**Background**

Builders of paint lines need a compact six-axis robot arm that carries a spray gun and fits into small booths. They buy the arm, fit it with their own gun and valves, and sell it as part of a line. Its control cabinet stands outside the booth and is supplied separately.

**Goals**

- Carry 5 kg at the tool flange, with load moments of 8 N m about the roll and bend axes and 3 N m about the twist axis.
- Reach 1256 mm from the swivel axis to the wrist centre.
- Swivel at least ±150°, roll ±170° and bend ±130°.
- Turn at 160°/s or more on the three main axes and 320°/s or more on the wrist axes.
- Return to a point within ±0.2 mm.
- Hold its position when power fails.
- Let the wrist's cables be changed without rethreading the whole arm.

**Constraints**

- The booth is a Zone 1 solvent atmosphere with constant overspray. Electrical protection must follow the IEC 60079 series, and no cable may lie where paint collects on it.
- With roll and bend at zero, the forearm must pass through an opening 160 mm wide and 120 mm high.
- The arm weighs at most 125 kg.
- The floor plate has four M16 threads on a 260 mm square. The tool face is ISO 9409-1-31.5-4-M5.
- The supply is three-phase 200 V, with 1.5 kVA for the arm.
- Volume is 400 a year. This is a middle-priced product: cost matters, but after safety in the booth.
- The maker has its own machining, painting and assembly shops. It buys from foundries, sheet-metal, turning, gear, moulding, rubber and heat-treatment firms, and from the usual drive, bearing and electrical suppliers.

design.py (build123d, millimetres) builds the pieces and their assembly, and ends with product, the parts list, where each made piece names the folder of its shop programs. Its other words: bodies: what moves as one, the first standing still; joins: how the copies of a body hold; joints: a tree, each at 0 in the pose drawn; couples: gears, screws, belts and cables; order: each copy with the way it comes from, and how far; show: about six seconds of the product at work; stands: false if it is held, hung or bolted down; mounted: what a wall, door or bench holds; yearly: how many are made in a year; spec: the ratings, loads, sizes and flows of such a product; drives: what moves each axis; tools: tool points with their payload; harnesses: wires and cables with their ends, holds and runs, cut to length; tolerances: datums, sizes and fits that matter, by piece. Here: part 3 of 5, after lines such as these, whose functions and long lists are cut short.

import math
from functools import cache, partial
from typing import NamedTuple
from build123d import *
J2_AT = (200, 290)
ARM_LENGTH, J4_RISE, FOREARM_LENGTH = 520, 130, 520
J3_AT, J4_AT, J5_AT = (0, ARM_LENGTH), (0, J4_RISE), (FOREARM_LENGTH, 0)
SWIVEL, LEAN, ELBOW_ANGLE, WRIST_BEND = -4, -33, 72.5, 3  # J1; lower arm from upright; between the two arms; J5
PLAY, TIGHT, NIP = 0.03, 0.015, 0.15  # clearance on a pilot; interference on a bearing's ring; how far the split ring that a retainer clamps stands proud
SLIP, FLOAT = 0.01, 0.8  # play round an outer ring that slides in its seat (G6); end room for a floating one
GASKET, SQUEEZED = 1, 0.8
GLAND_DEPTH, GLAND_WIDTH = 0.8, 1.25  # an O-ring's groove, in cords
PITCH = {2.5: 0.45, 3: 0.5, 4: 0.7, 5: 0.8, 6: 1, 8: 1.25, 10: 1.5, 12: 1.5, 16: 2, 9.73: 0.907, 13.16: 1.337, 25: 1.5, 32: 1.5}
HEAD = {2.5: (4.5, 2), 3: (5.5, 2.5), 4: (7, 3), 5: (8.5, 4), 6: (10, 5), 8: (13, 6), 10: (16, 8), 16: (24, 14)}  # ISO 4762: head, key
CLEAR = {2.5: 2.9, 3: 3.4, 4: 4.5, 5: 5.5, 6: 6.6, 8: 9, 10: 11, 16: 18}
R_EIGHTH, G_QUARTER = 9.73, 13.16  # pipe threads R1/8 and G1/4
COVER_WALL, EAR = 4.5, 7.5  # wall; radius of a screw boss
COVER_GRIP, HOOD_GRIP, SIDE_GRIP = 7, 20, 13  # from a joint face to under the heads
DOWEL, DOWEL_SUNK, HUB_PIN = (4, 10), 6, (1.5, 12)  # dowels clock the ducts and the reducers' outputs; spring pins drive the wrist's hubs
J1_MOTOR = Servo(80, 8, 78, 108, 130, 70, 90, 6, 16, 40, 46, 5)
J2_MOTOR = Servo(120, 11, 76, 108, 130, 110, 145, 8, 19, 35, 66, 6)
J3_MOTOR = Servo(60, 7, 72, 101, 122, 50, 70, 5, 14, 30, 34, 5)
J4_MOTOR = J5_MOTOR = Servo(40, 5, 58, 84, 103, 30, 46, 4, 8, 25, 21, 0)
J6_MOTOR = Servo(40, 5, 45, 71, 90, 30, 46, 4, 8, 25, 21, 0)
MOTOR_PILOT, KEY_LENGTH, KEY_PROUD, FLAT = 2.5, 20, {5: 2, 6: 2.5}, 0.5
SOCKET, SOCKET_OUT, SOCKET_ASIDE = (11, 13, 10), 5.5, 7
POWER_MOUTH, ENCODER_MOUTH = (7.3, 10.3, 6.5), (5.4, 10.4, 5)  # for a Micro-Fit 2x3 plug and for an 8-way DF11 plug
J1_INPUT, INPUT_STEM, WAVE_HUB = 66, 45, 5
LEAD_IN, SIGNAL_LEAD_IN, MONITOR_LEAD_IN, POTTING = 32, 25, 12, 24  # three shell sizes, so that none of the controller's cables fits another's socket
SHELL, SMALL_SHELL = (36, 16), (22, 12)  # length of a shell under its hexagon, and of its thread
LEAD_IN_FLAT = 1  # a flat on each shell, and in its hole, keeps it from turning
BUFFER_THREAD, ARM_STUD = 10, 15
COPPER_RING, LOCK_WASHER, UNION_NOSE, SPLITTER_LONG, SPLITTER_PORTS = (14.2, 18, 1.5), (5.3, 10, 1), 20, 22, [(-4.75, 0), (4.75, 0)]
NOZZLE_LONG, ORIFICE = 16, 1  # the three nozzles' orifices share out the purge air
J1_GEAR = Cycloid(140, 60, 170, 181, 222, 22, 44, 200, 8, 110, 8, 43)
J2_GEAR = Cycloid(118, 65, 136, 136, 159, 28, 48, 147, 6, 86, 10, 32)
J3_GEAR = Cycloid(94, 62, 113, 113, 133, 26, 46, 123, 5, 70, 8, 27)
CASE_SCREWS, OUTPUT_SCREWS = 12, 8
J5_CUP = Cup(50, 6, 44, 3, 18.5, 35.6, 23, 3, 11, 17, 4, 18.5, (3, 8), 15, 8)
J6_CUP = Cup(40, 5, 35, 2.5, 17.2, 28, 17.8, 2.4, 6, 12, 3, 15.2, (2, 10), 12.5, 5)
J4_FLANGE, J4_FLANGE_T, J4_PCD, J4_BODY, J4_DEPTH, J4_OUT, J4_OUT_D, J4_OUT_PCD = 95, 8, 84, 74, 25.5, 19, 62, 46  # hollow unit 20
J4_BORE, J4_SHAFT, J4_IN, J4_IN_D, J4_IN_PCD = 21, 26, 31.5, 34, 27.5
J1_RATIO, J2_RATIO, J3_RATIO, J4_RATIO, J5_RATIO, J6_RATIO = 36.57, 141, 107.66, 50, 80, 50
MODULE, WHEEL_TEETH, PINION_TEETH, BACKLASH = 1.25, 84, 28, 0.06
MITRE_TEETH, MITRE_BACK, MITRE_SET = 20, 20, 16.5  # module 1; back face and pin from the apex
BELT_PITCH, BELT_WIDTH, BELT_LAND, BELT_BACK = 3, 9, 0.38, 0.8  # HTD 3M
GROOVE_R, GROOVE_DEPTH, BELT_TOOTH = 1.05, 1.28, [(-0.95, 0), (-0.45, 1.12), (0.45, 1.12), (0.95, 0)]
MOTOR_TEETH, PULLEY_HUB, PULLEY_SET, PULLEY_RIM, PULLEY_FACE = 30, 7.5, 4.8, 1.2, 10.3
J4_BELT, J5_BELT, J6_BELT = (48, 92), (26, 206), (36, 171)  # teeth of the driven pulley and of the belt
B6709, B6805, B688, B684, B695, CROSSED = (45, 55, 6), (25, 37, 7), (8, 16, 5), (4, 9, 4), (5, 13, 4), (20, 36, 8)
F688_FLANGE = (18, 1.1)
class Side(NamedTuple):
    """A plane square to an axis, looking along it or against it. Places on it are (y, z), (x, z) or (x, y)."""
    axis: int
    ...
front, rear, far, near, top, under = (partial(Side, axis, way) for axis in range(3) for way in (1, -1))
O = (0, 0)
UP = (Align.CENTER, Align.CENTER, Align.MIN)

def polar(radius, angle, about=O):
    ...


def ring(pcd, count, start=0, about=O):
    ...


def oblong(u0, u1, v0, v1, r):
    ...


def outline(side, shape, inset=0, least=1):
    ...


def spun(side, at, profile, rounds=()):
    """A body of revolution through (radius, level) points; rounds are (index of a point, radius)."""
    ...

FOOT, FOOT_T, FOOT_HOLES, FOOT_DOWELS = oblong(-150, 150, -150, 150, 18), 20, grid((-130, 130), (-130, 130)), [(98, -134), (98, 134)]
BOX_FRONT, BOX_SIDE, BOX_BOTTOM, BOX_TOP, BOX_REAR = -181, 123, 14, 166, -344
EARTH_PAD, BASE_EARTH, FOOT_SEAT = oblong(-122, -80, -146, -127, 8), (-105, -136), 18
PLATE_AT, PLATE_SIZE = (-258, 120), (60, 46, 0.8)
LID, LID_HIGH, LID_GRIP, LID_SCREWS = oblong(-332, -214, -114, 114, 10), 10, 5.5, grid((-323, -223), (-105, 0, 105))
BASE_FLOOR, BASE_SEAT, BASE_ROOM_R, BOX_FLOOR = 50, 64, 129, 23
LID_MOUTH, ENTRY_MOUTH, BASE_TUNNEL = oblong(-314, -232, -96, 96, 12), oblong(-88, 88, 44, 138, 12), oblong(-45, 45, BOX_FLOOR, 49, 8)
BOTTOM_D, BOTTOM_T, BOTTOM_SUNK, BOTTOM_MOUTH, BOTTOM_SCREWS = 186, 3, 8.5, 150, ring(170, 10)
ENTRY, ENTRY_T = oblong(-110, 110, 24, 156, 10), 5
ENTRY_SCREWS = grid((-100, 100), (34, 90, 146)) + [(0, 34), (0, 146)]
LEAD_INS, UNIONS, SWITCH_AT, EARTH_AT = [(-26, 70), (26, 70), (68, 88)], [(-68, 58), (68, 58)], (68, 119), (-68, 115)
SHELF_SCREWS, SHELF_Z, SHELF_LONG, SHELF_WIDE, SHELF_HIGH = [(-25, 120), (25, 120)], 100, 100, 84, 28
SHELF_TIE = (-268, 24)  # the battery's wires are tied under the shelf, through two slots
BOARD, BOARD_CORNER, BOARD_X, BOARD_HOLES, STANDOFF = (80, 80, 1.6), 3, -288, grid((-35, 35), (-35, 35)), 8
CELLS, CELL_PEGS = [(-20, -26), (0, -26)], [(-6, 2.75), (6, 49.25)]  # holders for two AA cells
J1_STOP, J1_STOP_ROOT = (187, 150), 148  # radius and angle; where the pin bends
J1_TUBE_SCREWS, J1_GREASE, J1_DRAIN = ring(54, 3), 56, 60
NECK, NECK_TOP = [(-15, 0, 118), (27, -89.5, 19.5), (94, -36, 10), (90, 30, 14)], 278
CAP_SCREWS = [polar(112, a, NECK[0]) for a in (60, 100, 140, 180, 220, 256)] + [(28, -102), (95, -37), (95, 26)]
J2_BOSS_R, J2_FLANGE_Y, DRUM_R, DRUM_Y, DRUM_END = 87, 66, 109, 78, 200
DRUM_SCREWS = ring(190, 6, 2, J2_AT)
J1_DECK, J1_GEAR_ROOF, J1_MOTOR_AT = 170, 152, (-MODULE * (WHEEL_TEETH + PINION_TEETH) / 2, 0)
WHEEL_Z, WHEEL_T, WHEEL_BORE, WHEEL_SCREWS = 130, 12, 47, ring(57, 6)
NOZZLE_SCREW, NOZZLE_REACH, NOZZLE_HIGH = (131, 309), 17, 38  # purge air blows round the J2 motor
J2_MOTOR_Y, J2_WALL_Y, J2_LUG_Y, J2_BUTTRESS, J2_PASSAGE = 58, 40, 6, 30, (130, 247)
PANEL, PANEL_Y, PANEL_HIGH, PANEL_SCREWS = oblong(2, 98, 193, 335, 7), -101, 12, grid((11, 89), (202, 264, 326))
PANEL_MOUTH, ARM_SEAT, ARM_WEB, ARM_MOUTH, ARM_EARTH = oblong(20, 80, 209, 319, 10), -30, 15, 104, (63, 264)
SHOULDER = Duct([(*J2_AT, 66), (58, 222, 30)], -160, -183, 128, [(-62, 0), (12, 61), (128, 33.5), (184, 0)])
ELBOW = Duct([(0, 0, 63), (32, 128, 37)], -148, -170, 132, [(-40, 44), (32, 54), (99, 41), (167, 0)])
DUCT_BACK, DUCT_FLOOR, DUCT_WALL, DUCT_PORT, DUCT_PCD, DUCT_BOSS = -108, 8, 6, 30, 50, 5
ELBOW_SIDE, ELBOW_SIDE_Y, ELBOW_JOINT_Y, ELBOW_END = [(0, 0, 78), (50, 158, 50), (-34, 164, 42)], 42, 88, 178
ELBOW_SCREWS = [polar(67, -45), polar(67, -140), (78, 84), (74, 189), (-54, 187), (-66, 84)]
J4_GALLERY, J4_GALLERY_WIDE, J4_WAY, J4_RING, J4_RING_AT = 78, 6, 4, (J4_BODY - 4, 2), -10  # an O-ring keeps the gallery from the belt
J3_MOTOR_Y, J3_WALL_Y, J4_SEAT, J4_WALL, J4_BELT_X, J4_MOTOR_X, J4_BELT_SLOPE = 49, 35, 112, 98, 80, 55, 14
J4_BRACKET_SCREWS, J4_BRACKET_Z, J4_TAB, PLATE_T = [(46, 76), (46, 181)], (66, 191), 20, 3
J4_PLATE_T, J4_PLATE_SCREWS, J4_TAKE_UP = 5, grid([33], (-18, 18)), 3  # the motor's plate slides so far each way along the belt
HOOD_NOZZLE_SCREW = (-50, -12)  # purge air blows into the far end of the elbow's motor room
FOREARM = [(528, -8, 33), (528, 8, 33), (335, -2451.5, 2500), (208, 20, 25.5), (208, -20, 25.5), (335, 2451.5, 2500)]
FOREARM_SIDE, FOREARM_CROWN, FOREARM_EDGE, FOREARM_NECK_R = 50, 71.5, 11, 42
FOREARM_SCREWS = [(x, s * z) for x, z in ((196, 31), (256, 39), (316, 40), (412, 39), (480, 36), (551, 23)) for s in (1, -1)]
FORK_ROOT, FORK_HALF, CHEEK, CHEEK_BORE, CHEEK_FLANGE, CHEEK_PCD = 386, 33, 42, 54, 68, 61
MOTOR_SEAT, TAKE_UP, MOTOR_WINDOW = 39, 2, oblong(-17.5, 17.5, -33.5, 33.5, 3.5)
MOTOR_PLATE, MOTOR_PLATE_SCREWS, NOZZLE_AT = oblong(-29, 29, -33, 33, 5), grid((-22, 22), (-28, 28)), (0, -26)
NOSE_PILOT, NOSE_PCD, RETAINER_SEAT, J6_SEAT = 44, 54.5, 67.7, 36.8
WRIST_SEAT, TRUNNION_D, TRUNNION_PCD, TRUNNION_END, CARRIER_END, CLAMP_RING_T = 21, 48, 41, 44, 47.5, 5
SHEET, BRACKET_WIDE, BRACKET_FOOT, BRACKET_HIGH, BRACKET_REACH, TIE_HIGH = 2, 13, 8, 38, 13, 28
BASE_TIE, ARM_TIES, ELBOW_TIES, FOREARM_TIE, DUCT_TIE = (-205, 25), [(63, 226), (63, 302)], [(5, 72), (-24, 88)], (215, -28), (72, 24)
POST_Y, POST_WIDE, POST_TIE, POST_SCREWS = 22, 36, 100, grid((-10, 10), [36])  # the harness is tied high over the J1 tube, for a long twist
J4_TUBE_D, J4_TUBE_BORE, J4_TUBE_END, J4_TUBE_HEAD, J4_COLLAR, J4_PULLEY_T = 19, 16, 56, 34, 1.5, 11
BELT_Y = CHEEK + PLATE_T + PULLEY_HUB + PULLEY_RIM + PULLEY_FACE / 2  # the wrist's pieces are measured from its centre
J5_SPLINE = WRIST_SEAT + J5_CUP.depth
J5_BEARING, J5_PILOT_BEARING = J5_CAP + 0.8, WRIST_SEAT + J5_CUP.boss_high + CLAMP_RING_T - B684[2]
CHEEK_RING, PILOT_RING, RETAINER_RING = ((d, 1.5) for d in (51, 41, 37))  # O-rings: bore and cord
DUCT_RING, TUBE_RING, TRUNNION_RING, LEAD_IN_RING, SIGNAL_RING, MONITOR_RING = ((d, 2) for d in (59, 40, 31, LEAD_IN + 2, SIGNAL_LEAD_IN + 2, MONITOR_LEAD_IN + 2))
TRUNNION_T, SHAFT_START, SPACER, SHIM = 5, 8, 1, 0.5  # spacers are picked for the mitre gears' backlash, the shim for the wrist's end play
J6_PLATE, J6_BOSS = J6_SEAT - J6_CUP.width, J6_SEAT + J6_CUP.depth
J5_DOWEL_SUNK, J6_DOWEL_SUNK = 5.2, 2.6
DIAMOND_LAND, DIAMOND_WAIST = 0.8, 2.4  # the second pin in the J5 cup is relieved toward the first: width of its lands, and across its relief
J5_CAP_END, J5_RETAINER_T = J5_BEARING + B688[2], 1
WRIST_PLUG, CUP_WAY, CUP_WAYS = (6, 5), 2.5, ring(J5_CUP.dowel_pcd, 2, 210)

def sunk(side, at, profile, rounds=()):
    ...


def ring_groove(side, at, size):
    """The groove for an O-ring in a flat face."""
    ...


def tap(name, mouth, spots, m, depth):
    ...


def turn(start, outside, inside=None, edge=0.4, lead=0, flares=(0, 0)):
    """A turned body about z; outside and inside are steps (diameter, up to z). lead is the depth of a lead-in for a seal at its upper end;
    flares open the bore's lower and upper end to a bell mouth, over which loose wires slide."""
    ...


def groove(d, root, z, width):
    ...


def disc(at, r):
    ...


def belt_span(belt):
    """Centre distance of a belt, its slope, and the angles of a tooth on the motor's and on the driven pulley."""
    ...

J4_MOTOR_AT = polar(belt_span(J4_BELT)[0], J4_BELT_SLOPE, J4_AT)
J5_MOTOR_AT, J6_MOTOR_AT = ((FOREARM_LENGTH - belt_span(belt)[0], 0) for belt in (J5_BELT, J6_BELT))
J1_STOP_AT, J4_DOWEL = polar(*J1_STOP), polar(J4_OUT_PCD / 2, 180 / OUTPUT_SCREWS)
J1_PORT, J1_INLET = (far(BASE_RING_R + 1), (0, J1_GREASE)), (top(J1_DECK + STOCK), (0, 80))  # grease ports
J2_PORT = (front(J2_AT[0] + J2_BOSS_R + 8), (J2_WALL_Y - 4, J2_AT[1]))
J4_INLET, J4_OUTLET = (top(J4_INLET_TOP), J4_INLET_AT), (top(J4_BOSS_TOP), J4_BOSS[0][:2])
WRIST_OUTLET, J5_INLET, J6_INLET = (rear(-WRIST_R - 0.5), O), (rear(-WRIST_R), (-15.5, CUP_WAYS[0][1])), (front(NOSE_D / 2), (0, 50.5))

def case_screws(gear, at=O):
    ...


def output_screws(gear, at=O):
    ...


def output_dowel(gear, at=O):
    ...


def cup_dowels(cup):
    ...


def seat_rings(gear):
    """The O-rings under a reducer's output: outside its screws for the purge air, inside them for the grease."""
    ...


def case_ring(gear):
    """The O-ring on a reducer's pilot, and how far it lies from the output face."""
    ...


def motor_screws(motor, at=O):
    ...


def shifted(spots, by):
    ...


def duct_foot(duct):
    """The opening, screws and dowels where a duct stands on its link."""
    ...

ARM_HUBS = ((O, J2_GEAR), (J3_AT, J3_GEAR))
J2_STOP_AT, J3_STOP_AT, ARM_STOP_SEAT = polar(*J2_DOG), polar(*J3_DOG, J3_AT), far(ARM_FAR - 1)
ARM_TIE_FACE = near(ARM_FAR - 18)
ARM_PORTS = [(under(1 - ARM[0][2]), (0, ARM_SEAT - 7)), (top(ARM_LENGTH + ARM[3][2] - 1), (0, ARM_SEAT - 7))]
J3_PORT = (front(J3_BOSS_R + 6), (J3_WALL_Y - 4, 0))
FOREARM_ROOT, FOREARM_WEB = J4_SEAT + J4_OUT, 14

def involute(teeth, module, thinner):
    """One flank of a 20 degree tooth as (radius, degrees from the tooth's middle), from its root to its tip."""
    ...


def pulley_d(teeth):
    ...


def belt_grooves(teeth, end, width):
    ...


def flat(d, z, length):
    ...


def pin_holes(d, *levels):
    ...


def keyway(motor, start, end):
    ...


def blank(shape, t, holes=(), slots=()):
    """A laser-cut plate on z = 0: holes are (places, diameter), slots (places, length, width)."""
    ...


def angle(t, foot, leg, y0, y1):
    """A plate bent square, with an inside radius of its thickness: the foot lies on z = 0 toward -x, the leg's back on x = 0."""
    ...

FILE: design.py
def make_j4_motor_bracket():
    """A bridge on two feet. The motor's plate slides in its slots, which tightens the belt."""
    (low, high), (y, z) = J4_BRACKET_Z, (-J4_MOTOR_AT[1], J4_MOTOR_AT[0] - J3_MOTOR_Y)
    slots = [(y + across, z + up) for up, across in J4_PLATE_SCREWS]
    left, right, arch = J4_TAB - high, -low - J4_TAB, z + J4_MOTOR.square / 2 + J4_TAKE_UP
    with BuildPart() as bracket:
        add(angle(PLATE_T, 27, arch + J4_TAB, -high, -low))
        with BuildSketch(Plane.YZ) as opening:
            Polygon((left, -1), (right, -1), (right, 16), (2 * y - left, 22), (2 * y - left, arch), (left, arch), align=None)
            fillet(opening.vertices().filter_by_position(Axis.Y, 1, arch + 1), 3)
            Polygon((-high, 24), (9 - high, 38), (9 - high, arch + J4_TAB), (-high, arch + J4_TAB), align=None)  # room for the cover's rib
            with Locations(*slots):
                SlotCenterToCenter(2 * J4_TAKE_UP, CLEAR[4], rotation=90)
        extrude(amount=-30, mode=Mode.SUBTRACT)
        with Locations(*[(x - J4_MOTOR_X - J4_PLATE_T - PLATE_T, -level, PLATE_T) for x, level in J4_BRACKET_SCREWS]):
            Hole(CLEAR[5] / 2)
    return bracket.part


def make_battery_shelf():
    with BuildPart() as shelf:
        add(angle(PLATE_T, SHELF_LONG, SHELF_HIGH, -SHELF_WIDE / 2, SHELF_WIDE / 2))
        with Locations(*front(0).places(shifted(SHELF_SCREWS, (0, -SHELF_Z)))):
            Hole(CLEAR[5] / 2, PLATE_T)
        with BuildSketch():
            with Locations(*[(BOX_REAR - SQUEEZED - SHELF_TIE[0], aside - SHELF_TIE[1]) for aside in (-5, 5)]):
                SlotOverall(10, 4)
        extrude(amount=PLATE_T, mode=Mode.SUBTRACT)
        tap("standoffs", top(PLATE_T), shifted(BOARD_HOLES, (BOX_REAR - SQUEEZED - BOARD_X, 0)), 3, PLATE_T + 1.5)
    return shelf.part


def make_cable_bracket():
    with BuildPart() as bracket:
        add(angle(SHEET, BRACKET_REACH + BRACKET_FOOT, BRACKET_HIGH, -BRACKET_WIDE / 2, BRACKET_WIDE / 2))
        with Locations((-BRACKET_REACH, 0, SHEET)):
            Hole(CLEAR[5] / 2)
        with BuildSketch(Plane.YZ):  # the cable tie goes round the bridge between two slots
            with Locations((0, TIE_HIGH - 4), (0, TIE_HIGH + 4)):
                SlotOverall(8, 3)
        extrude(amount=-SHEET, mode=Mode.SUBTRACT)
    return bracket.part


def make_cable_post():
    reach = POST_SCREWS[0][1] - POST_Y
    with BuildPart() as post:
        add(angle(PLATE_T, reach + BRACKET_FOOT, POST_TIE + 10, -POST_WIDE / 2, POST_WIDE / 2))
        with Locations(*[(-reach, x, PLATE_T) for x, _ in POST_SCREWS]):
            Hole(CLEAR[5] / 2)
        with BuildSketch(Plane.YZ):
            with Locations((-5, POST_TIE), (5, POST_TIE)):
                SlotOverall(10, 4, rotation=90)
        extrude(amount=-PLATE_T, mode=Mode.SUBTRACT)
    return post.part


def make_nozzle_bracket():
    with BuildPart() as bracket:
        add(angle(PLATE_T, NOZZLE_REACH + BRACKET_FOOT, NOZZLE_HIGH + BRACKET_FOOT, -BRACKET_WIDE / 2, BRACKET_WIDE / 2))
        with Locations((-NOZZLE_REACH, 0, PLATE_T)):
            Hole(CLEAR[5] / 2)
        tap("purge nozzle", front(0), [(0, NOZZLE_HIGH)], 5, PLATE_T + 2)
    return bracket.part


def make_battery_board():
    long, wide, t = BOARD
    return blank(oblong(-long / 2, long / 2, -wide / 2, wide / 2, BOARD_CORNER), t, [(BOARD_HOLES, 3.2), ([peg for at in CELLS for peg in shifted(CELL_PEGS, at)], 2.64)])

def gasket(shape, screws, m, opening=None, width=0, inset=0.5, ear=EAR - 0.7):
    """A flat gasket, drawn as it comes: the cover's screws squeeze it by a fifth. It lies from inset to width inside the outline."""
    with BuildPart() as seal:
        with BuildSketch():
            add(Face(outline(top(0), shape, inset)))
            add(Face(outline(top(0), opening or shape, width)), mode=Mode.SUBTRACT)
            with Locations(*screws):
                Circle(ear)
                Circle(CLEAR[m] / 2, mode=Mode.SUBTRACT)
        extrude(amount=GASKET)
    return seal.part


def make_bottom_gasket():
    return gasket(disc(O, BOTTOM_D / 2), BOTTOM_SCREWS, 4, width=11, inset=5)


def make_entry_gasket():
    return gasket(ENTRY, ENTRY_SCREWS, 5, width=13, inset=7)


def make_box_lid_gasket():
    return gasket(LID, LID_SCREWS, 5, LID_MOUTH)


def make_turret_cap_gasket():
    return gasket(NECK, CAP_SCREWS, 5, width=9.5)


def make_shoulder_drum_gasket():
    return gasket(disc(J2_AT, DRUM_R), DRUM_SCREWS, 6, width=22)


def make_shoulder_duct_gasket():
    return gasket(SHOULDER.shape, SHOULDER.spots(SHOULDER.ears), 5, width=DUCT_WALL + 1)


def make_elbow_duct_gasket():
    return gasket(ELBOW.shape, ELBOW.spots(ELBOW.ears), 5, width=DUCT_WALL + 1)


def make_arm_panel_gasket():
    return gasket(PANEL, PANEL_SCREWS, 5, PANEL_MOUTH)


def make_elbow_cover_gasket():
    return gasket(ELBOW_SIDE, ELBOW_SCREWS, 5, width=8, ear=EAR + 1.5)


def make_forearm_gasket():
    return gasket(FOREARM, FOREARM_SCREWS, 4, width=6.5, inset=1, ear=5.4)


# ---------------------------------------------------------------- bought: fasteners, bearings, seals and fittings
def hexagon(side, across, high):
    return Solid.extrude(Face(Wire.make_polygon([side.point(at) for at in ring(across / math.cos(math.pi / 6), 6)])), side.point(up=high) - side.point())


def holes(side, spots, d, depth):
    add([sunk(side, at, [O, (d / 2, 0), (d / 2, depth), (0, depth)]) for at in spots], mode=Mode.SUBTRACT)


def threads(side, spots, d, depth, male=False):
    return [{"male": male, "d": d, "pitch": PITCH[d], "from": list(side.point(at)), "to": list(side.point(at, -depth))} for at in spots]


@cache
def make_cap_screw(m, length):
    with BuildPart() as screw:  # ISO 4762
        r = HEAD[m][0] / 2
        add(spun(top(0), O, [(0, -length), (0.38 * m, -length), (m / 2, 0.12 * m - length), (m / 2, 0), (r, 0), (r, 0.9 * m), (r - 0.08 * m, m), (0, m)]))
        add(hexagon(top(m), HEAD[m][1], -0.55 * m), mode=Mode.SUBTRACT)
    return screw.part


@cache
def make_set_screw(m, length, key=None):
    with BuildPart() as screw:  # ISO 4026; with a pipe thread, DIN 906
        turn(-length, [(m, 0)])
        add(hexagon(top(0), key or m / 2, -0.45 * length), mode=Mode.SUBTRACT)
    return screw.part


@cache
def make_lock_nut():
    with BuildPart() as nut:  # ISO 10511 M4
        add(hexagon(top(0), 7, 3.2))
        turn(0, [(6.6, 5)])
        holes(top(5), [O], 4, 5)
    return nut.part


@cache
def make_ring(d, od, high, edge=0):
    with BuildPart() as washer:
        turn(0, [(od, high)], [(d, high)], edge)
    return washer.part


def make_inner_ring(d, od, high):
    return make_ring(d, d + 0.32 * (od - d), high)


def make_outer_ring(d, od, high):
    return make_ring(d + 0.38 * (od - d), od, high)


def make_flanged_ring(d, od, high):
    with BuildPart() as race:
        turn(0, [(od, high - F688_FLANGE[1]), (F688_FLANGE[0], high)], [(d + 0.38 * (od - d), high)], 0)
    return race.part


def make_crossed_ring(d, gap):
    track, half = (CROSSED[0] + CROSSED[1]) / 4 + gap, CROSSED[2] / 2
    with BuildPart() as race:
        add(spun(top(0), O, [(d / 2, 0), (track, 0), (track, half - 2), (track + 2, half), (track, half + 2), (track, 2 * half), (d / 2, 2 * half)]))
    return race.part


@cache
def make_o_ring(d, cord):
    with BuildPart() as seal:
        Torus((d + cord) / 2, cord / 2)
    return seal.part


@cache
def make_shaft_seal(d, od, high):
    case = [(0.93, 0), (1, 0.1), (1, 0.9), (0.93, 1), (0.76, 1), (0.72, 0.28)]
    lip = [(0.3, 0.28), (0.25, 0.42), (0.4, 0.62), (0.36, 0.88), (0.23, 0.95), (0, 0.72), (0.2, 0.28), (0.22, 0)]
    with BuildPart() as seal:  # DIN 3760, open toward +z; drawn as fitted, without the oversize of its jacket and the grip of its lip
        add(spun(top(0), O, [((d + out * (od - d)) / 2, up * high) for out, up in case + lip]))
    return seal.part


@cache
def make_buffer(d, high, stud):
    with BuildPart() as buffer:
        turn(-stud, [(BUFFER_THREAD, 0), (d, high)], edge=0.8)
    return buffer.part


@cache
def make_key(size):
    with BuildPart() as key:  # DIN 6885 A, with its back on x = 0
        with BuildSketch(Plane.YZ):
            SlotOverall(KEY_LENGTH, size, rotation=90)
        extrude(amount=-size)
    return key.part


@cache
def make_dowel(d, length):
    with BuildPart() as pin:
        turn(0, [(d, length)], edge=d / 10)
    return pin.part


def make_diamond_pin(d, length, shank):
    """Its head, ground to g6 above an undercut, bears only on two lands, along x: it carries torque, and takes up the scatter in the distance to the round pin."""
    with BuildPart() as pin:
        turn(0, [(d, shank), (DIAMOND_WAIST - 0.4, shank + 0.3), (d - SLIP, length)], edge=d / 10)
        with BuildSketch(Plane.XY.offset(shank)):
            Circle(d)
            half = [(d / 2, -DIAMOND_LAND / 2), (d / 2, DIAMOND_LAND / 2), (0, DIAMOND_WAIST / 2)]
            Polygon(*half, *[(-x, -y) for x, y in half], align=None, mode=Mode.SUBTRACT)
        extrude(amount=length - shank, mode=Mode.SUBTRACT)
    return pin.part


@cache
def make_spring_pin(d, length):
    with BuildPart() as pin:  # ISO 8752, as fitted; its slit and chamfers are left off
        Cylinder(d / 2, length)
        Cylinder(0.3 * d, length, mode=Mode.SUBTRACT)
    return pin.part


@cache
def make_standoff():
    with BuildPart() as post:
        turn(-6, [(3, 1)], edge=0.3)
        add(hexagon(top(0), 5.5, STANDOFF))
        holes(top(STANDOFF), [O], 3, 6)
    return post.part


@cache
def make_lead_in(d, seal, shell=SHELL):
    length, thread = shell
    with BuildPart() as bushing:
        turn(-length, [(d - 2.4, -thread), (d, POTTING)], [(d - 6, 12 - length), (0, POTTING)], 0.8)
        with Locations((0, d / 2 - LEAD_IN_FLAT)):
            Box(d, d, thread, align=(Align.CENTER, Align.MIN, Align.MAX), mode=Mode.SUBTRACT)
        add(hexagon(top(0), d + 9, 8))
        ring_groove(under(0), O, seal)
    return bushing.part


@cache
def make_lead_in_nut(d, across):
    with BuildPart() as nut:
        add(hexagon(top(0), across, 5))
        holes(top(5), [O], d, 5)
    return nut.part


@cache
def make_air_union():
    with BuildPart() as union:
        turn(-UNION_NOSE, [(11, -7), (G_QUARTER, 0), (12, 19)], [(4.2, -8), (2.5, 4), (6.2, 19)])
        add(hexagon(top(0), 19, 5.5))
        holes(top(19), [O], 6.2, 15)
        holes(top(4), [O], 2.5, 4)
    return union.part


@cache
def make_purge_splitter():
    with BuildPart() as splitter:
        with BuildSketch():
            SlotOverall(19, 9.5)
        extrude(amount=SPLITTER_LONG)
        turn(-12, [(4.2, 1)])
        holes(top(SPLITTER_LONG), SPLITTER_PORTS, 4.2, 17)
        holes(under(-12), [O], 2.5, 17)
        with BuildSketch(Plane.XY.offset(3)):
            SlotOverall(12, 2.6)
        extrude(amount=3, mode=Mode.SUBTRACT)
    return splitter.part


@cache
def make_purge_nozzle():
    with BuildPart() as nozzle:
        turn(-PLATE_T, [(5, 0), (8, NOZZLE_LONG)], [(ORIFICE, 4), (4.2, NOZZLE_LONG)], 0.3)
        add(hexagon(top(0), 8, 3.5))
        holes(top(4), [O], ORIFICE, 4)
    return nozzle.part


def make_pressure_switch():
    with BuildPart() as switch:
        turn(-7, [(G_QUARTER, 0), (23, 34)], [(3, -1), (0, 34)], 0.8)
        add(hexagon(top(0), 24, 12))
    return switch.part


# ---------------------------------------------------------------- bought: servo motors, with the flange on z = 0 and the shaft toward -z
def motor_body(motor, start, end):
    with BuildPart() as body:
        with BuildSketch(Plane.XY.offset(start)):
            Rectangle(motor.square, motor.square)
            with PolarLocations(motor.pcd / 2 + motor.screw, 4, 45):
                SlotCenterToCenter(2 * motor.screw, HEAD[motor.screw][0] + 3, mode=Mode.SUBTRACT)
        extrude(amount=end - start)
    return body.part


def sockets(motor):
    """The mouths of a motor's power and encoder sockets, which face its flange."""
    out = motor.square / 2 + SOCKET_OUT
    return Pos(out, -SOCKET_ASIDE, motor.brake - SOCKET[2]), Pos(out, SOCKET_ASIDE, motor.brake)


def rotor_threads(motor):
    return under(-motor.reach), [O], 5, 12


@cache
def make_stator(motor):
    with BuildPart() as case:
        with BuildSketch():
            Rectangle(motor.square, motor.square)
            Circle(motor.pcd / 2 + motor.screw, mode=Mode.INTERSECT)
        extrude(amount=motor.flange)
        add(motor_body(motor, motor.flange, motor.body))
        turn(-MOTOR_PILOT, [(motor.pilot - PLAY, 1)])
        holes(top(motor.flange), motor_screws(motor), CLEAR[motor.screw], motor.flange)
        holes(top(motor.body), [O], motor.shaft + 0.06, motor.body + MOTOR_PILOT)
        holes(top(motor.body - 5), [O], motor.rotor + 1, motor.body - motor.flange - 7)
    return case.part


@cache
def make_rotor(motor):
    with BuildPart() as rotor:
        turn(-motor.reach, [(motor.shaft - 0.01, motor.flange + 2.5), (motor.rotor, motor.body - 5.5), (motor.shaft - 0.01, motor.brake + 8)])
        if motor.key:
            add(key_place(motor) * make_key(motor.key), mode=Mode.SUBTRACT)
            holes(*rotor_threads(motor))
        else:
            flat(motor.shaft, -motor.reach / 2 - 3, motor.reach)
    return rotor.part


def key_place(motor):
    return Pos(motor.shaft / 2 + KEY_PROUD[motor.key], 0, KEY_LENGTH / 2 + 4 - motor.reach)


@cache
def make_brake(motor):
    with BuildPart() as brake:
        add(motor_body(motor, motor.body, motor.brake))
        holes(top(motor.brake), [O], motor.shaft + 0.6, motor.brake - motor.body)
        with Locations(sockets(motor)[0]):
            Box(*SOCKET, align=UP)
            Box(*POWER_MOUTH, align=UP, mode=Mode.SUBTRACT)
    return brake.part


@cache
def make_encoder(motor):
    with BuildPart() as encoder:
        turn(motor.brake, [(min(motor.square - 2, 60), motor.length)], [(motor.shaft + 0.6, motor.brake + 9), (0, motor.length)], 1.5)
        with Locations(sockets(motor)[1] * Pos(SOCKET[0] / 2, 0, 0)):
            Box(motor.square / 2 - 4, *SOCKET[1:], align=(Align.MAX, Align.CENTER, Align.MIN))
        with Locations(sockets(motor)[1]):
            Box(*ENCODER_MOUTH, align=UP, mode=Mode.SUBTRACT)
    return encoder.part


# ---------------------------------------------------------------- bought: reducers
def output_threads(gear):
    return under(0), output_screws(gear), gear.out_screw, 18


J1_INPUT_THREADS = top(WHEEL_Z - BASE_SEAT), WHEEL_SCREWS, 4, 10
J4_OUTPUT_THREADS = top(J4_OUT), ring(J4_OUT_PCD, OUTPUT_SCREWS), 4, 8
J4_INPUT_THREADS = under(-J4_IN), ring(J4_IN_PCD, 6), 3, 5


def make_cycloid_case(gear):
    (_, cord), z = case_ring(gear)
    with BuildPart() as case:  # the output face lies on z = 0, the motor toward +z
        turn(6, [(gear.nose, gear.head), (gear.flange, gear.seat), (gear.pilot - PLAY, gear.length - 2)], [(gear.output + 0.1, gear.length - 2)], 0.8)
        groove(gear.pilot, gear.pilot - 2 * GLAND_DEPTH * cord, z - GLAND_WIDTH * cord / 2, GLAND_WIDTH * cord)
        holes(top(gear.seat), case_screws(gear), CLEAR[gear.screw], gear.seat - gear.head)
    return case.part


def make_cycloid_output(gear):
    inside = [(gear.bore, gear.seat), (J1_INPUT + 8.1, gear.seat + 8.1), (J1_INPUT + 0.1, gear.length)] if gear is J1_GEAR else [(gear.bore, gear.length)]
    with BuildPart() as carrier:
        turn(0, [(gear.output - PLAY, gear.length)], inside, 0.8)
        holes(*output_threads(gear))
        holes(under(0), [output_dowel(gear)], DOWEL[0] + 0.1, DOWEL_SUNK)
    return carrier.part


def make_hollow_input():
    end = WHEEL_Z - BASE_SEAT
    with BuildPart() as gear:
        turn(J1_GEAR.seat + 0.1, [(J1_INPUT + 8, J1_GEAR.seat + 8), (J1_INPUT, end), (WHEEL_BORE - PLAY, end + 5)], [(J1_GEAR.bore, end + 5)])
        holes(*J1_INPUT_THREADS)
    return gear.part


def make_input_gear(gear, motor):
    with BuildPart() as pinion:  # drawn in its place on the motor's shaft
        turn(-motor.reach - INPUT_STEM, [(16, -motor.reach - 4), (gear.bore - 2, -5)], [(CLEAR[5], -motor.reach), (motor.shaft, -5)])
        keyway(motor, -motor.reach, -5)
    return pinion.part


def make_hollow_unit_housing():
    cord, wall, outlet = J4_RING[1], (J4_BODY - J4_OUT_D) / 2 + 1, J4_FLANGE_T + 3
    with BuildPart() as case:
        turn(-J4_DEPTH, [(J4_BODY - PLAY, 0), (J4_FLANGE, J4_FLANGE_T), (J4_BODY, J4_OUT - 3)], [(J4_SHAFT + 0.1, -J4_GALLERY_WIDE), (J4_OUT_D + 0.1, J4_OUT - 3)], 0.8)
        groove(J4_BODY, J4_BODY - 2 * GLAND_DEPTH * cord, J4_RING_AT - GLAND_WIDTH * cord / 2, GLAND_WIDTH * cord)
        holes(top(J4_FLANGE_T), ring(J4_PCD, CASE_SCREWS), 3.5, J4_FLANGE_T)
        holes(near(-J4_BODY / 2), [(0, -J4_GALLERY_WIDE / 2)], J4_WAY, wall)
        holes(top(outlet + 1), [(0, J4_OUT_D / 2 + 1)], J4_WAY + 1, outlet + 1)
        holes(far(J4_BODY / 2 + 1), [(0, outlet)], J4_WAY, wall + 1)
    return case.part


def make_hollow_unit_output():
    with BuildPart() as output:
        turn(2.1, [(J4_OUT_D - PLAY, J4_OUT)], [(J4_SHAFT + 0.9, J4_OUT - 5), (J4_SHAFT + 0.1, J4_OUT - 2), (J4_SHAFT + 0.9, J4_OUT)])
        holes(*J4_OUTPUT_THREADS)
        holes(top(J4_OUT), [J4_DOWEL], DOWEL[0] + 0.1, DOWEL_SUNK)
    return output.part


def make_hollow_unit_input():
    with BuildPart() as shaft:
        turn(-J4_IN, [(J4_IN_D - PLAY, -J4_DEPTH - 0.1), (J4_SHAFT, J4_OUT - 1)], [(J4_BORE, J4_OUT - 1)])
        holes(*J4_INPUT_THREADS)
    return shaft.part


def make_circular_spline(cup):
    with BuildPart() as spline:  # on z = 0, with the cup toward -z
        turn(0, [(cup.od - PLAY, cup.width)], [(cup.teeth + 0.1, cup.width)], 0.3)
        holes(top(cup.width), ring(cup.pcd, 6), CLEAR[cup.screw], cup.width)
    return spline.part


def make_flexspline(cup):
    r, low, boss = cup.teeth / 2, -cup.depth, cup.boss / 2
    with BuildPart() as spline:
        add(spun(top(0), O, [(cup.bore / 2, low), (boss, low), (boss, low + 0.5), (r - 1.5, low + 0.5), (r, low + 2), (r, cup.width - 0.2), (r - 0.6, cup.width - 0.2),
                             (r - 0.6, low + 2.3), (r - 1.8, low + 1.1), (boss, low + 1.1), (boss, low + cup.boss_high), (cup.bore / 2, low + cup.boss_high)]))
        holes(under(low), ring(cup.boss_pcd, 6), CLEAR[cup.boss_screw], cup.boss_high)
        holes(under(low), cup_dowels(cup), cup.dowel[0] + 0.02, cup.boss_high)
        if cup is J5_CUP:
            holes(under(low), CUP_WAYS, CUP_WAY, cup.boss_high)
    return spline.part


def make_wave_generator(cup):
    """Ordered with its hub toward the cup, bored for its shaft; it is drilled for its pin together with the shaft."""
    with BuildPart() as plug:
        turn(-WAVE_HUB, [(cup.hub, 0), (cup.teeth - 1.3, cup.width - 0.2)], [(cup.shaft, cup.width - 0.2)], 0.2)
        pin_holes(cup.hub, -WAVE_HUB / 2)
        holes(top(cup.width), ring(0.82 * cup.teeth, 12), 2, cup.width)  # the gaps between the balls of its bearing
    return plug.part


# ---------------------------------------------------------------- bought: belts, pulleys and mitre gears
PULLEY_THREADS = [(side(10), [(0, PULLEY_SET)], 4, 6.6) for side in (front, far)]  # one set screw bears on the flat, the other square to it


@cache
def make_pulley(teeth):
    low, high, flange = PULLEY_HUB + PULLEY_RIM, PULLEY_HUB + PULLEY_RIM + PULLEY_FACE, round(pulley_d(teeth) + 4)
    with BuildPart() as pulley:
        turn(0, [(20, PULLEY_HUB), (flange, low), (pulley_d(teeth), high), (flange, high + PULLEY_RIM)], [(8, high + PULLEY_RIM)], 0.2)
        belt_grooves(teeth, high, PULLEY_FACE)
        for hole in PULLEY_THREADS:
            holes(*hole)
    return pulley.part


def make_belt(belt):
    """The motor's pulley turns about z, the driven one lies along x."""
    centres, slope = belt_span(belt)[:2]
    r1, r2 = (n * BELT_PITCH / math.tau for n in (MOTOR_TEETH, belt[0]))
    run, wrap, lean = centres * math.cos(slope), r2 * (math.pi - 2 * slope), math.degrees(slope)

    def point(s, out):
        if s < run:
            return polar(s, -lean, polar(r1 + out, 90 - lean))
        if s < run + wrap:
            return polar(r2 + out, 90 - lean - math.degrees((s - run) / r2), (centres, 0))
        if s < 2 * run + wrap:
            return polar(s - run - wrap, 180 + lean, polar(r2 + out, lean - 90, (centres, 0)))
        return polar(r1 + out, lean - 90 - math.degrees((s - 2 * run - wrap) / r1))

    with BuildPart() as loop:
        back = outline(top(0), [(0, 0, r1 + BELT_BACK), (centres, 0, r2 + BELT_BACK)])
        teeth = Wire.make_polygon([point((k + 0.5) * BELT_PITCH + u, -BELT_LAND - deep) for k in range(belt[1]) for u, deep in BELT_TOOTH])
        extrude(Pos(0, 0, -BELT_WIDTH / 2) * Face(back, [teeth]), BELT_WIDTH, (0, 0, 1), clean=False)
    return loop.part


def make_mitre_gear(shaft):
    """The apex of its pitch cone is the origin."""
    s = math.sqrt(0.5)
    cone, inner = MITRE_TEETH * s, 0.7
    side = involute(2 * cone, 1, 0.12)
    heel = [Vector(u * s, v, (2 * cone - u) * s) for u, v in [polar(side[0][0] - 0.5, 0)] + [polar(r, -a) for r, a in side] + [polar(r, a) for r, a in side[::-1]]]
    tooth = Solid.make_loft([Wire.make_polygon([p * share for p in heel]) for share in (1, inner)], ruled=True)
    r, z = side[0][0] * s, (2 * cone - side[0][0]) * s
    with BuildPart() as gear:
        add(spun(top(0), O, [(shaft / 2, 0.68 * z), (0.68 * r, 0.68 * z), (1.02 * r, 1.02 * z), (8, z + 1.6), (8, MITRE_BACK), (shaft / 2, MITRE_BACK)]))
        with PolarLocations(0, MITRE_TEETH):
            add(tooth)
        pin_holes(16, MITRE_SET)
    return gear.part


# ---------------------------------------------------------------- where the pieces go
BASE = Location()
TURRET = Rot(0, 0, SWIVEL)
LOWER = TURRET * Pos(J2_AT[0], 0, J2_AT[1]) * Rot(0, LEAN, 0)
HOUSING = LOWER * Pos(0, 0, ARM_LENGTH) * Rot(0, 90 - ELBOW_ANGLE, 0)
FORE = HOUSING * Pos(0, 0, J4_RISE)
WRIST = FORE * Pos(FOREARM_LENGTH, 0, 0) * Rot(0, WRIST_BEND, 0)
FORK_NEAR, FORK_FAR = (FORE * side(0).place(J5_AT) for side in (near, far))
WRIST_NEAR, WRIST_FAR, NOSE = (WRIST * side(0).place() for side in (near, far, front))
FLIP, RADIAL = Rot(180, 0, 0), Rot(0, 90, 0)


def lift(z, turned=0):
    return Pos(0, 0, z) * Rot(0, 0, turned)


def seam(cover_face):
    """The place of the gasket under a cover."""
    return Side(cover_face.axis, (1, -1, 1)[cover_face.axis], cover_face.up(-SQUEEZED / 2).level).place(up=-GASKET / 2)


class Stage(NamedTuple):
    belt: Location
    pulley: Location
    rotor: Location
    phase: float  # how far the driven pulley is turned


def stage(place, belt, motor_face):
    _, _, first, second = belt_span(belt)
    return Stage(place, place * lift(CHEEK + PLATE_T - BELT_Y, first), place * lift(-motor_face, first) * FLIP, second)


J1_UNIT, J2_UNIT, J3_UNIT = TURRET * lift(BASE_SEAT), TURRET * far(ARM_SEAT).place(J2_AT), HOUSING * far(ARM_SEAT).place()
J4_UNIT, J5_UNIT, J6_UNIT = FORE * front(J4_SEAT).place(), FORK_NEAR * lift(J5_SPLINE), NOSE * lift(J6_SEAT) * FLIP
M1 = TURRET * top(J1_DECK).place(J1_MOTOR_AT) * lift(0, 90)
M2 = TURRET * far(J2_MOTOR_Y).place(J2_AT) * lift(0, 180)
M3 = HOUSING * far(J3_MOTOR_Y).place() * lift(0, -90)
M4 = HOUSING * rear(J4_MOTOR_X).place(J4_MOTOR_AT)
M5 = FORE * far(-MOTOR_SEAT).place(J5_MOTOR_AT) * lift(0, 90)
M6 = FORE * near(MOTOR_SEAT).place(J6_MOTOR_AT) * lift(0, -90)
S4 = stage(HOUSING * front(J4_BELT_X).place(J4_MOTOR_AT) * lift(0, 180 + J4_BELT_SLOPE), J4_BELT, J4_BELT_X - J4_MOTOR_X)
S5 = stage(FORE * near(-BELT_Y).place(J5_MOTOR_AT), J5_BELT, BELT_Y - MOTOR_SEAT)
S6 = stage(FORE * far(BELT_Y).place(J6_MOTOR_AT), J6_BELT, BELT_Y - MOTOR_SEAT)
J1_TURN, J4_TURN = TURRET * lift(0, 180 / WHEEL_TEETH), J4_UNIT * lift(0, 180 + J4_BELT_SLOPE + S4.phase)
J5_TURN, CROSS_TURN, J6_TURN = FORK_NEAR * lift(0, S5.phase), FORK_FAR * lift(0, S6.phase), NOSE * lift(0, 180 / MITRE_TEETH - S6.phase + WRIST_BEND)
ENTRY_IN, ENTRY_OUT = front(BOX_REAR - SQUEEZED), rear(BOX_REAR - SQUEEZED - ENTRY_T)
BOTTOM_FACE, DUCT_SEAT = under(BOTTOM_SUNK - SQUEEZED), near(DUCT_BACK - DUCT_FLOOR + 1)
SPLITTER_AT = UNION_NOSE - COPPER_RING[2] - ENTRY_T
BOARD_AT = Pos(BOARD_X, 0, SHELF_Z + PLATE_T + STANDOFF)
TYPE_PLATE_AT = Pos(0, -BOX_SIDE, FOOT_T) * Rot(-1, 0, 0) * near(0).place((PLATE_AT[0], PLATE_AT[1] - FOOT_T))
HUBS = ((J5_TURN, J5_SPLINE - WAVE_HUB / 2), (CROSS_TURN, MITRE_SET), (J6_TURN, MITRE_SET), (J6_TURN, J6_SEAT + WAVE_HUB / 2))
NOZZLE = FORE * far(MOTOR_SEAT).place(J6_MOTOR_AT) * Pos(*NOZZLE_AT) * FLIP
NOZZLE_BRACKET = TURRET * far(J2_MOTOR_Y).place(NOZZLE_SCREW) * lift(0, 90) * Pos(NOZZLE_REACH, 0, 0)
DRUM_NOZZLE = NOZZLE_BRACKET * front(0).place((0, NOZZLE_HIGH))
HOOD_BRACKET = HOUSING * far(J3_MOTOR_Y).place(HOOD_NOZZLE_SCREW) * lift(0, -90) * Pos(NOZZLE_REACH, 0, 0)
HOOD_NOZZLE = HOOD_BRACKET * front(0).place((0, NOZZLE_HIGH))
HOOD_SPLITTER = HOOD_NOZZLE * lift(NOZZLE_LONG, 90)
PULLEYS = (S4.pulley, S5.pulley, S6.pulley, CROSS_TURN * lift(TRUNNION_END + SPACER))
STOPS = (top(J1_STOP_ROOT).place(J1_STOP_AT), LOWER * ARM_STOP_SEAT.place(J2_STOP_AT))
OUTPUT_DOWELS = [top(BASE_SEAT).place(output_dowel(J1_GEAR)), *[LOWER * far(ARM_SEAT).place(output_dowel(gear, at)) for at, gear in ARM_HUBS], FORE * rear(FOREARM_ROOT).place(J4_DOWEL)]
J5_PINS = [WRIST_NEAR * place for place in top(WRIST_SEAT - J5_DOWEL_SUNK).places(cup_dowels(J5_CUP))]
POST = TURRET * top(J1_DECK).place((0, POST_Y)) * lift(0, -90)
DUCTS = ((TURRET, SHOULDER), (HOUSING, ELBOW))


def duct_tie(frame, duct):
    (x0, z0, _), (x1, z1, _) = duct.shape
    return frame * DUCT_SEAT.place(duct.spots([DUCT_TIE])[0], DUCT_BOSS) * lift(0, math.degrees(math.atan2(z1 - z0, x1 - x0)) - 90)


TIES = [top(BOX_FLOOR).place(BASE_TIE) * lift(0, -90), duct_tie(*DUCTS[0]), *[LOWER * ARM_TIE_FACE.place(at) * lift(0, 180) for at in ARM_TIES], duct_tie(*DUCTS[1]),
        *[HOUSING * far(J3_MOTOR_Y).place(at) * lift(0, turned) for at, turned in zip(ELBOW_TIES, (0, -90))], FORE * far(-CHEEK - SHEET).place(FOREARM_TIE) * lift(0, -90)]
PLUGS = [J1_PORT[0].place(J1_PORT[1]), *[frame * side.place(at) for frame, (side, at) in (
    (TURRET, J1_INLET), (TURRET, J2_PORT), (LOWER, ARM_PORTS[0]), (LOWER, ARM_PORTS[1]), (HOUSING, J3_PORT), (HOUSING, J4_OUTLET), (HOUSING, J4_INLET))]]
WRIST_PLUGS = [frame * side.place(at) for frame, (side, at) in ((WRIST, WRIST_OUTLET), (WRIST, J5_INLET), (NOSE, J6_INLET))]

SCREWS = {  # name: body, thread, length, frame, the face under the heads, places on it
    "Bottom plate screw": ("base", 4, 10, BASE, BOTTOM_FACE.up(BOTTOM_T), BOTTOM_SCREWS),
    "Entry plate screw": ("base", 5, 14, BASE, ENTRY_OUT, ENTRY_SCREWS),
    "Shelf screw": ("base", 5, 8, BASE, ENTRY_IN.up(PLATE_T), SHELF_SCREWS),
    "Earth screw": ("base", 5, 6, BASE, ENTRY_IN.up(LOCK_WASHER[2]), [EARTH_AT]),
    "Base earth screw": ("base", 5, 10, BASE, top(FOOT_SEAT + LOCK_WASHER[2]), [BASE_EARTH]),
    "Arm earth screw": ("lower arm", 5, 8, LOWER, ARM_TIE_FACE.up(LOCK_WASHER[2]), [ARM_EARTH]),
    "Board screw": ("base", 3, 6, BOARD_AT, top(BOARD[2]), BOARD_HOLES),
    "Box lid screw": ("base", 5, 14, BASE, top(BOX_TOP + LID_GRIP), LID_SCREWS),
    "J1 tube screw": ("base", 4, 8, BASE, under(BASE_FLOOR), J1_TUBE_SCREWS),
    "J1 output screw": ("base", 8, 30, BASE, under(BASE_FLOOR), output_screws(J1_GEAR)),
    "J1 case screw": ("turret", 8, 35, J1_UNIT, under(J1_GEAR.head), case_screws(J1_GEAR)),
    "Cable post screw": ("turret", 5, 12, TURRET, top(J1_DECK + PLATE_T), POST_SCREWS),
    "J1 gear screw": ("j1 input", 4, 20, J1_TURN, top(WHEEL_Z + WHEEL_T), WHEEL_SCREWS),
    "J1 motor screw": ("turret", 6, 20, M1, top(J1_MOTOR.flange), motor_screws(J1_MOTOR)),
    "Turret cap screw": ("turret", 5, 16, TURRET, top(NECK_TOP + COVER_GRIP), CAP_SCREWS),
    "J2 case screw": ("turret", 6, 30, J2_UNIT, under(J2_GEAR.head), case_screws(J2_GEAR)),
    "J2 motor screw": ("turret", 8, 25, M2, top(J2_MOTOR.flange), motor_screws(J2_MOTOR)),
    "J2 end screw": ("j2 rotor", 5, 55, M2, under(-J2_MOTOR.reach - INPUT_STEM), [O]),
    "Nozzle bracket screw": ("turret", 5, 10, TURRET, far(J2_MOTOR_Y + PLATE_T), [NOZZLE_SCREW]),
    "Drum screw": ("turret", 6, 30, TURRET, far(DRUM_Y + HOOD_GRIP), DRUM_SCREWS),
    "Shoulder duct screw": ("turret", 5, 16, TURRET, DUCT_SEAT, duct_foot(SHOULDER)[1]),
    "Shoulder duct cover screw": ("turret", 5, 16, TURRET, near(SHOULDER.face - COVER_GRIP), SHOULDER.spots(SHOULDER.ears)),
    "J2 output screw": ("lower arm", 10, 30, LOWER, near(ARM_SEAT - ARM_WEB), output_screws(J2_GEAR)),
    "J3 output screw": ("lower arm", 8, 30, LOWER, near(ARM_SEAT - ARM_WEB), output_screws(J3_GEAR, J3_AT)),
    "Arm panel screw": ("lower arm", 5, 16, LOWER, near(PANEL_Y - COVER_GRIP), PANEL_SCREWS),
    "J3 case screw": ("elbow", 5, 30, J3_UNIT, under(J3_GEAR.head), case_screws(J3_GEAR)),
    "J3 motor screw": ("elbow", 5, 16, M3, top(J3_MOTOR.flange), motor_screws(J3_MOTOR)),
    "J3 end screw": ("j3 rotor", 5, 55, M3, under(-J3_MOTOR.reach - INPUT_STEM), [O]),
    "J4 case screw": ("elbow", 3, 16, J4_UNIT, top(J4_FLANGE_T), ring(J4_PCD, CASE_SCREWS)),
    "J4 pulley screw": ("j4 input", 3, 10, J4_TURN, under(J4_BELT_X - J4_PULLEY_T / 2 - J4_SEAT), ring(J4_IN_PCD, 6)),

    "J4 motor screw": ("elbow", 4, 10, M4, top(J4_MOTOR.flange), motor_screws(J4_MOTOR)),
    "J4 plate screw": ("elbow", 4, 8, M4, under(-J4_PLATE_T - PLATE_T), J4_PLATE_SCREWS),
    "J4 bracket screw": ("elbow", 5, 12, HOUSING, far(J3_MOTOR_Y + PLATE_T), J4_BRACKET_SCREWS),
    "Hood nozzle screw": ("elbow", 5, 10, HOUSING, far(J3_MOTOR_Y + PLATE_T), [HOOD_NOZZLE_SCREW]),
    "Elbow cover screw": ("elbow", 5, 30, HOUSING, far(ELBOW_JOINT_Y + HOOD_GRIP), ELBOW_SCREWS),
    "Elbow duct screw": ("elbow", 5, 16, HOUSING, DUCT_SEAT, duct_foot(ELBOW)[1]),
    "Elbow duct cover screw": ("elbow", 5, 16, HOUSING, near(ELBOW.face - COVER_GRIP), ELBOW.spots(ELBOW.ears)),
    "J4 output screw": ("forearm", 4, 20, FORE, front(FOREARM_ROOT + FOREARM_WEB), ring(J4_OUT_PCD, OUTPUT_SCREWS)),
    "J5 motor screw": ("forearm", 4, 14, M5, top(J5_MOTOR.flange), motor_screws(J5_MOTOR)),
    "J6 motor screw": ("forearm", 4, 14, M6, top(J6_MOTOR.flange), motor_screws(J6_MOTOR)),
    "J5 plate screw": ("forearm", 4, 10, FORE, near(-MOTOR_SEAT - PLATE_T), shifted(MOTOR_PLATE_SCREWS, J5_MOTOR_AT)),
    "J6 plate screw": ("forearm", 4, 10, FORE, far(MOTOR_SEAT + PLATE_T), shifted(MOTOR_PLATE_SCREWS, J6_MOTOR_AT)),
    "J5 carrier screw": ("forearm", 3, 10, FORK_NEAR, top(CARRIER_END), ring(CHEEK_PCD, 6)),
    "J5 cap screw": ("forearm", 3, 10, FORK_FAR, top(CARRIER_END), ring(CHEEK_PCD, 6)),
    "J5 spline screw": ("forearm", 3, 18, FORK_NEAR, top(J5_CAP_END + J5_RETAINER_T), ring(J5_CUP.pcd, 6)),
    "Near cover screw": ("forearm", 4, 20, FORE, near(-FOREARM_SIDE - SIDE_GRIP), FOREARM_SCREWS),
    "Far cover screw": ("forearm", 4, 20, FORE, far(FOREARM_SIDE + SIDE_GRIP), FOREARM_SCREWS),
    "J5 output screw": ("wrist", J5_CUP.boss_screw, 16, WRIST_NEAR, top(J5_PILOT_BEARING + B684[2]), ring(J5_CUP.boss_pcd, 6)),
    "Trunnion screw": ("wrist", 3, 10, WRIST_FAR, top(WRIST_SEAT + TRUNNION_T), ring(TRUNNION_PCD, 4, 45)),
    "J6 spline screw": ("wrist", 2.5, 16, NOSE, under(J6_PLATE - 4), ring(J6_CUP.pcd, 6)),
    "Nose screw": ("wrist", 3, 40, NOSE, top(RETAINER_SEAT), ring(NOSE_PCD, 4, 45)),
    "Retainer screw": ("wrist", 3, 10, NOSE, top(RETAINER_SEAT), ring(NOSE_PCD, 4)),
    "J6 output screw": ("flange", J6_CUP.boss_screw, 14, NOSE, under(J6_BOSS - J6_CUP.boss_high), ring(J6_CUP.boss_pcd, 6)),
}


def screws(name):
    _, m, length, frame, side, spots = SCREWS[name]
    return [frame * side.place(at) * make_cap_screw(m, length) for at in spots]


def in_groove(side, at, size):
    """An O-ring in the middle of the groove in a face."""
    return side.place(at, -GLAND_DEPTH * size[1] / 2) * make_o_ring(*size)


def on_pilot(gear):
    size, z = case_ring(gear)
    return lift(z) * make_o_ring(*size)


def grub(frame, z, tip, length):
    """The place of a set screw whose tip bears at a radius."""
    return frame * Pos(tip + length, 0, z) * RADIAL


# ---------------------------------------------------------------- parts list
BLUE, A356, DC01, C45, AL = "#0a84f0 paint", "aluminium A356", "steel DC01", "steel C45", "aluminium 6061-T6"
# The foundry treats the aluminium castings to T6 and impregnates them before they are milled.
MADE = {
    ("cast iron", BLUE): ["Base"],
    (A356, BLUE): ["Box lid", "Turret", "Turret cap", "Shoulder drum", "Shoulder duct", "Shoulder duct cover", "Lower arm", "Arm panel", "Elbow housing",
                   "Elbow motor cover", "Elbow duct", "Elbow duct cover", "Forearm", "Forearm cover", "Wrist body"],
    (AL, BLUE): ["Wrist nose"],
    (AL, "aluminium"): ["J4 pulley", "J5 bearing cap", "J5 input cap", "J6 bearing plate"],
    ("case-hardening steel 16MnCr5", "steel"): ["J1 centre gear", "J1 pinion"],
    (C45, "blackened steel"): ["J1 cable tube", "J5 carrier", "J5 clamp ring", "J5 pulley shaft", "Wrist trunnion", "J6 clamp disc"],
    ("hardened shaft steel", "ground steel"): ["J6 cross shaft", "J6 input shaft"],
    ("alloy steel 42CrMo4", "nickel"): ["J6 bearing retainer"],
    (C45, "#a08c3c zinc steel"): ["Tool flange"],
    ("acetal (POM)", "white plastic"): ["J4 cable tube"],
    ("bearing steel 100Cr6", "ground steel"): ["J1 seal sleeve", "Duct seal sleeve", "J4 seal sleeve"],
    ("structural steel S355", "zinc steel"): ["J1 stop pin", "Stop pin"],
    ("TPU", "black rubber"): ["Stop sleeve"],
    ("mild steel S235", "#a08c3c zinc steel"): ["Entry plate", "J4 motor plate"],
    (DC01, "zinc steel"): ["Bottom plate", "Battery shelf", "J4 motor bracket", "Wrist motor plate", "Cable bracket", "Cable post", "Nozzle bracket", "J5 bearing retainer"],
    ("brass C260", "#6b7436 brass"): ["Type plate"],
    ("rubber FKM", "#0a64c0 rubber"): ["Bottom gasket", "Entry gasket", "Box lid gasket", "Turret cap gasket", "Shoulder drum gasket", "Shoulder duct gasket",
                                       "Elbow duct gasket", "Arm panel gasket", "Elbow cover gasket", "Forearm gasket"],
    ("FR4", "green"): ["Battery board"],
}
PAINTED_SCREWS = ("Box lid screw", "Turret cap screw", "Drum screw", "Shoulder duct cover screw", "Arm panel screw", "Elbow cover screw", "Elbow duct cover screw",
                  "Near cover screw", "Far cover screw")
# Screws go in with thread lock, which also seals a hole that is tapped through a wall. Earth screws have a serrated washer instead.
LOCKED, EARTH_SCREWS = " with thread lock", {"Earth screw": " with thread sealant", "Base earth screw": "", "Arm earth screw": ""}
# The reducers' case, spline and output screws are of class 12.9, and clamp degreased faces. The J6 dowels are pressed in with retaining compound.
REDUCER_SCREWS = ("case screw", "spline screw", "output screw")
# Liquid gasket seals the flanges of the three large motors, which have shaft seals, the J1 reducer's output face, the J5 input cap and its bearing's flange
O_RINGS = {"Lead-in": LEAD_IN_RING, "Signal lead-in": SIGNAL_RING, "Monitor lead-in": MONITOR_RING, "J1 tube": TUBE_RING, "Duct": DUCT_RING, "Cheek": CHEEK_RING, "Trunnion": TRUNNION_RING,
           "Nose": PILOT_RING, "Retainer": RETAINER_RING, "J4 case": J4_RING, **{f"J{k} case": case_ring(gear)[0] for k, gear in enumerate((J1_GEAR, J2_GEAR, J3_GEAR), 1)},
           **{f"J{k} {which}": size for k, gear in enumerate((J2_GEAR, J3_GEAR), 2) for which, size in zip(("outer", "inner"), seat_rings(gear))}}
MOTORS = {  # sizes, place, rating, grams, amps, wire
    "J1": (J1_MOTOR, M1, "750 W, 2.4 N m, 24 V brake 2.4 N m", 3000, 4.4, "AWG18"),
    "J2": (J2_MOTOR, M2, "1000 W, 3.2 N m, 24 V brake 4 N m", 5500, 5, "AWG18"),
    "J3": (J3_MOTOR, M3, "400 W, 1.27 N m, 24 V brake 1.3 N m", 1700, 2.5, "AWG20"),
    "J4": (J4_MOTOR, M4, "100 W, 0.32 N m, 24 V brake 0.32 N m", 700, 0.9, "AWG22"),
    "J5": (J5_MOTOR, M5, "100 W, 0.32 N m, 24 V brake 0.32 N m", 700, 0.9, "AWG22"),
    "J6": (J6_MOTOR, M6, "50 W, 0.16 N m, 24 V brake 0.16 N m", 550, 0.6, "AWG22"),
}
WIDE_PLAY = "radial clearance MC5"  # 0.013 to 0.020, of which a tight ring takes 0.003 to 0.009
SEALED_688 = f"688-2RS, 8 x 16 x 5, with two contact lips, {WIDE_PLAY}, 1.2 kN"  # they keep the wrist's grease from the belts
BEARINGS = {  # name: what is bought; the pieces that hold its inner and its outer ring
    "J5 main bearing": ("thin section ball bearing 6709-2RS, 45 x 55 x 6, 2.6 kN", "J5 carrier", "Wrist body"),
    "J5 far bearing": ("BEARING 6805", "Wrist trunnion", "J5 bearing cap"),
    "J5 pilot bearing": (f"ball bearing 684-ZZ, 4 x 9 x 4, {WIDE_PLAY}, 0.64 kN", "J5 pulley shaft", None),
    "J5 input bearing": (f"flanged ball bearing F{SEALED_688}", "J5 pulley shaft", None),
    "Cross shaft bearing": (f"ball bearing {SEALED_688}", "J6 cross shaft", "Wrist trunnion"),
    "J6 input bearing": (f"ball bearing 695-ZZ, 5 x 13 x 4, {WIDE_PLAY}, 1.07 kN", "J6 input shaft", "J6 bearing plate"),
    "J6 crossed roller": ("crossed roller bearing 20 x 36 x 8, split outer ring, 3.1 kN", "Tool flange", "Wrist nose"),
}
COUNT = {"Anchor washer": 4, "Anchor bolt": 4, "Eyebolt plug": 4, "Access plug": OUTPUT_SCREWS, "Air union": 2, "Standoff": 4, "J1 tube seal": 2, "Duct seal": 2, "Forearm cover": 2, "Forearm gasket": 2,
         "Wrist motor plate": 2, "Cheek O-ring": 2, "J6 dowel": 2, "J6 spacer ring": 2, "Wrist grease plug": 3,
         **{f"{name} bearing {r} ring": 2 for name in ("Cross shaft", "J6 input") for r in ("inner", "outer")},
         **{name: len(row[-1]) for name, row in SCREWS.items()}}


def bought(name, material, finish, grams=None, threads=None):
    return {key: value for key, value in dict(bought=name, material=material, finish=finish, grams=grams, threads=threads).items() if value}


def unit(axis, name, parts):
    """The parts of a reducer, each with its grams and its threads."""
    return {f"{axis} {part}": bought(name, "alloy steel", "grey steel", grams, tapped and threads(*tapped[0])) for part, (grams, *tapped) in parts.items()}


def servo(axis):
    motor, _, rating, grams, _, _ = MOTORS[axis]
    name = f"AC servo motor 200 V {rating}, 20 bit absolute encoder"
    parts = {"stator": (0.55, "black paint"), "rotor": (0.2, "steel"), "brake": (0.19, "black paint"), "encoder": (0.06, "black plastic")}
    return {f"{axis} motor {part}": bought(name, "steel", finish, round(share * grams), part == "rotor" and motor.key and threads(*rotor_threads(motor)))
            for part, (share, finish) in parts.items()}


def shaft_seal(size, grams, kind="AS"):
    """Type AS has a dust lip; the room between the lips is packed with grease."""
    return bought("rotary shaft seal {} x {} x {}, type {}, FKM".format(*size, kind), "rubber FKM", "black rubber", grams)


def pulley(teeth, grams):
    return bought(f"timing pulley HTD 3M, {teeth} teeth, 9 mm belt, bore 8", AL, "aluminium", grams, [thread for hole in PULLEY_THREADS for thread in threads(*hole)])


PIECES = {
    **{name: {"folder": name.lower().replace(" ", "_"), "material": material, "finish": finish} for (material, finish), names in MADE.items() for name in names},
    **{name: {"bought": f"ISO4762 M{m}x{length}{' class 12.9' * name.endswith(REDUCER_SCREWS)}{EARTH_SCREWS.get(name, LOCKED)}",
              "finish": BLUE if name in PAINTED_SCREWS else "zinc steel" if name in EARTH_SCREWS else "blackened steel"}
       for name, (_, m, length, *_) in SCREWS.items()},
    **{name: piece for axis in MOTORS for name, piece in servo(axis).items()},
    **{f"{name} {r} ring": bought(row[0], "bearing steel", "ground steel") for name, row in BEARINGS.items() for r in ("inner", "outer")},
    **unit("J1 reducer", f"hollow cycloidal reducer size 27 with angular contact main bearings, {J1_RATIO} to 1, 265 N m, peak 662 N m, tilting moment 980 N m",
           {"case": [3700], "output": [4300, output_threads(J1_GEAR)], "input": [340, J1_INPUT_THREADS]}),
    **unit("J2 reducer", f"cycloidal reducer size 42 with angular contact main bearings, {J2_RATIO} to 1, 412 N m, peak 1029 N m, tilting moment 1660 N m",
           {"case": [2200], "output": [4100, output_threads(J2_GEAR)], "input": [170]}),
    **unit("J3 reducer", f"cycloidal reducer size 25 with angular contact main bearings, {J3_RATIO} to 1, 245 N m, peak 612 N m, tilting moment 784 N m",
           {"case": [1500], "output": [2300, output_threads(J3_GEAR)], "input": [130]}),
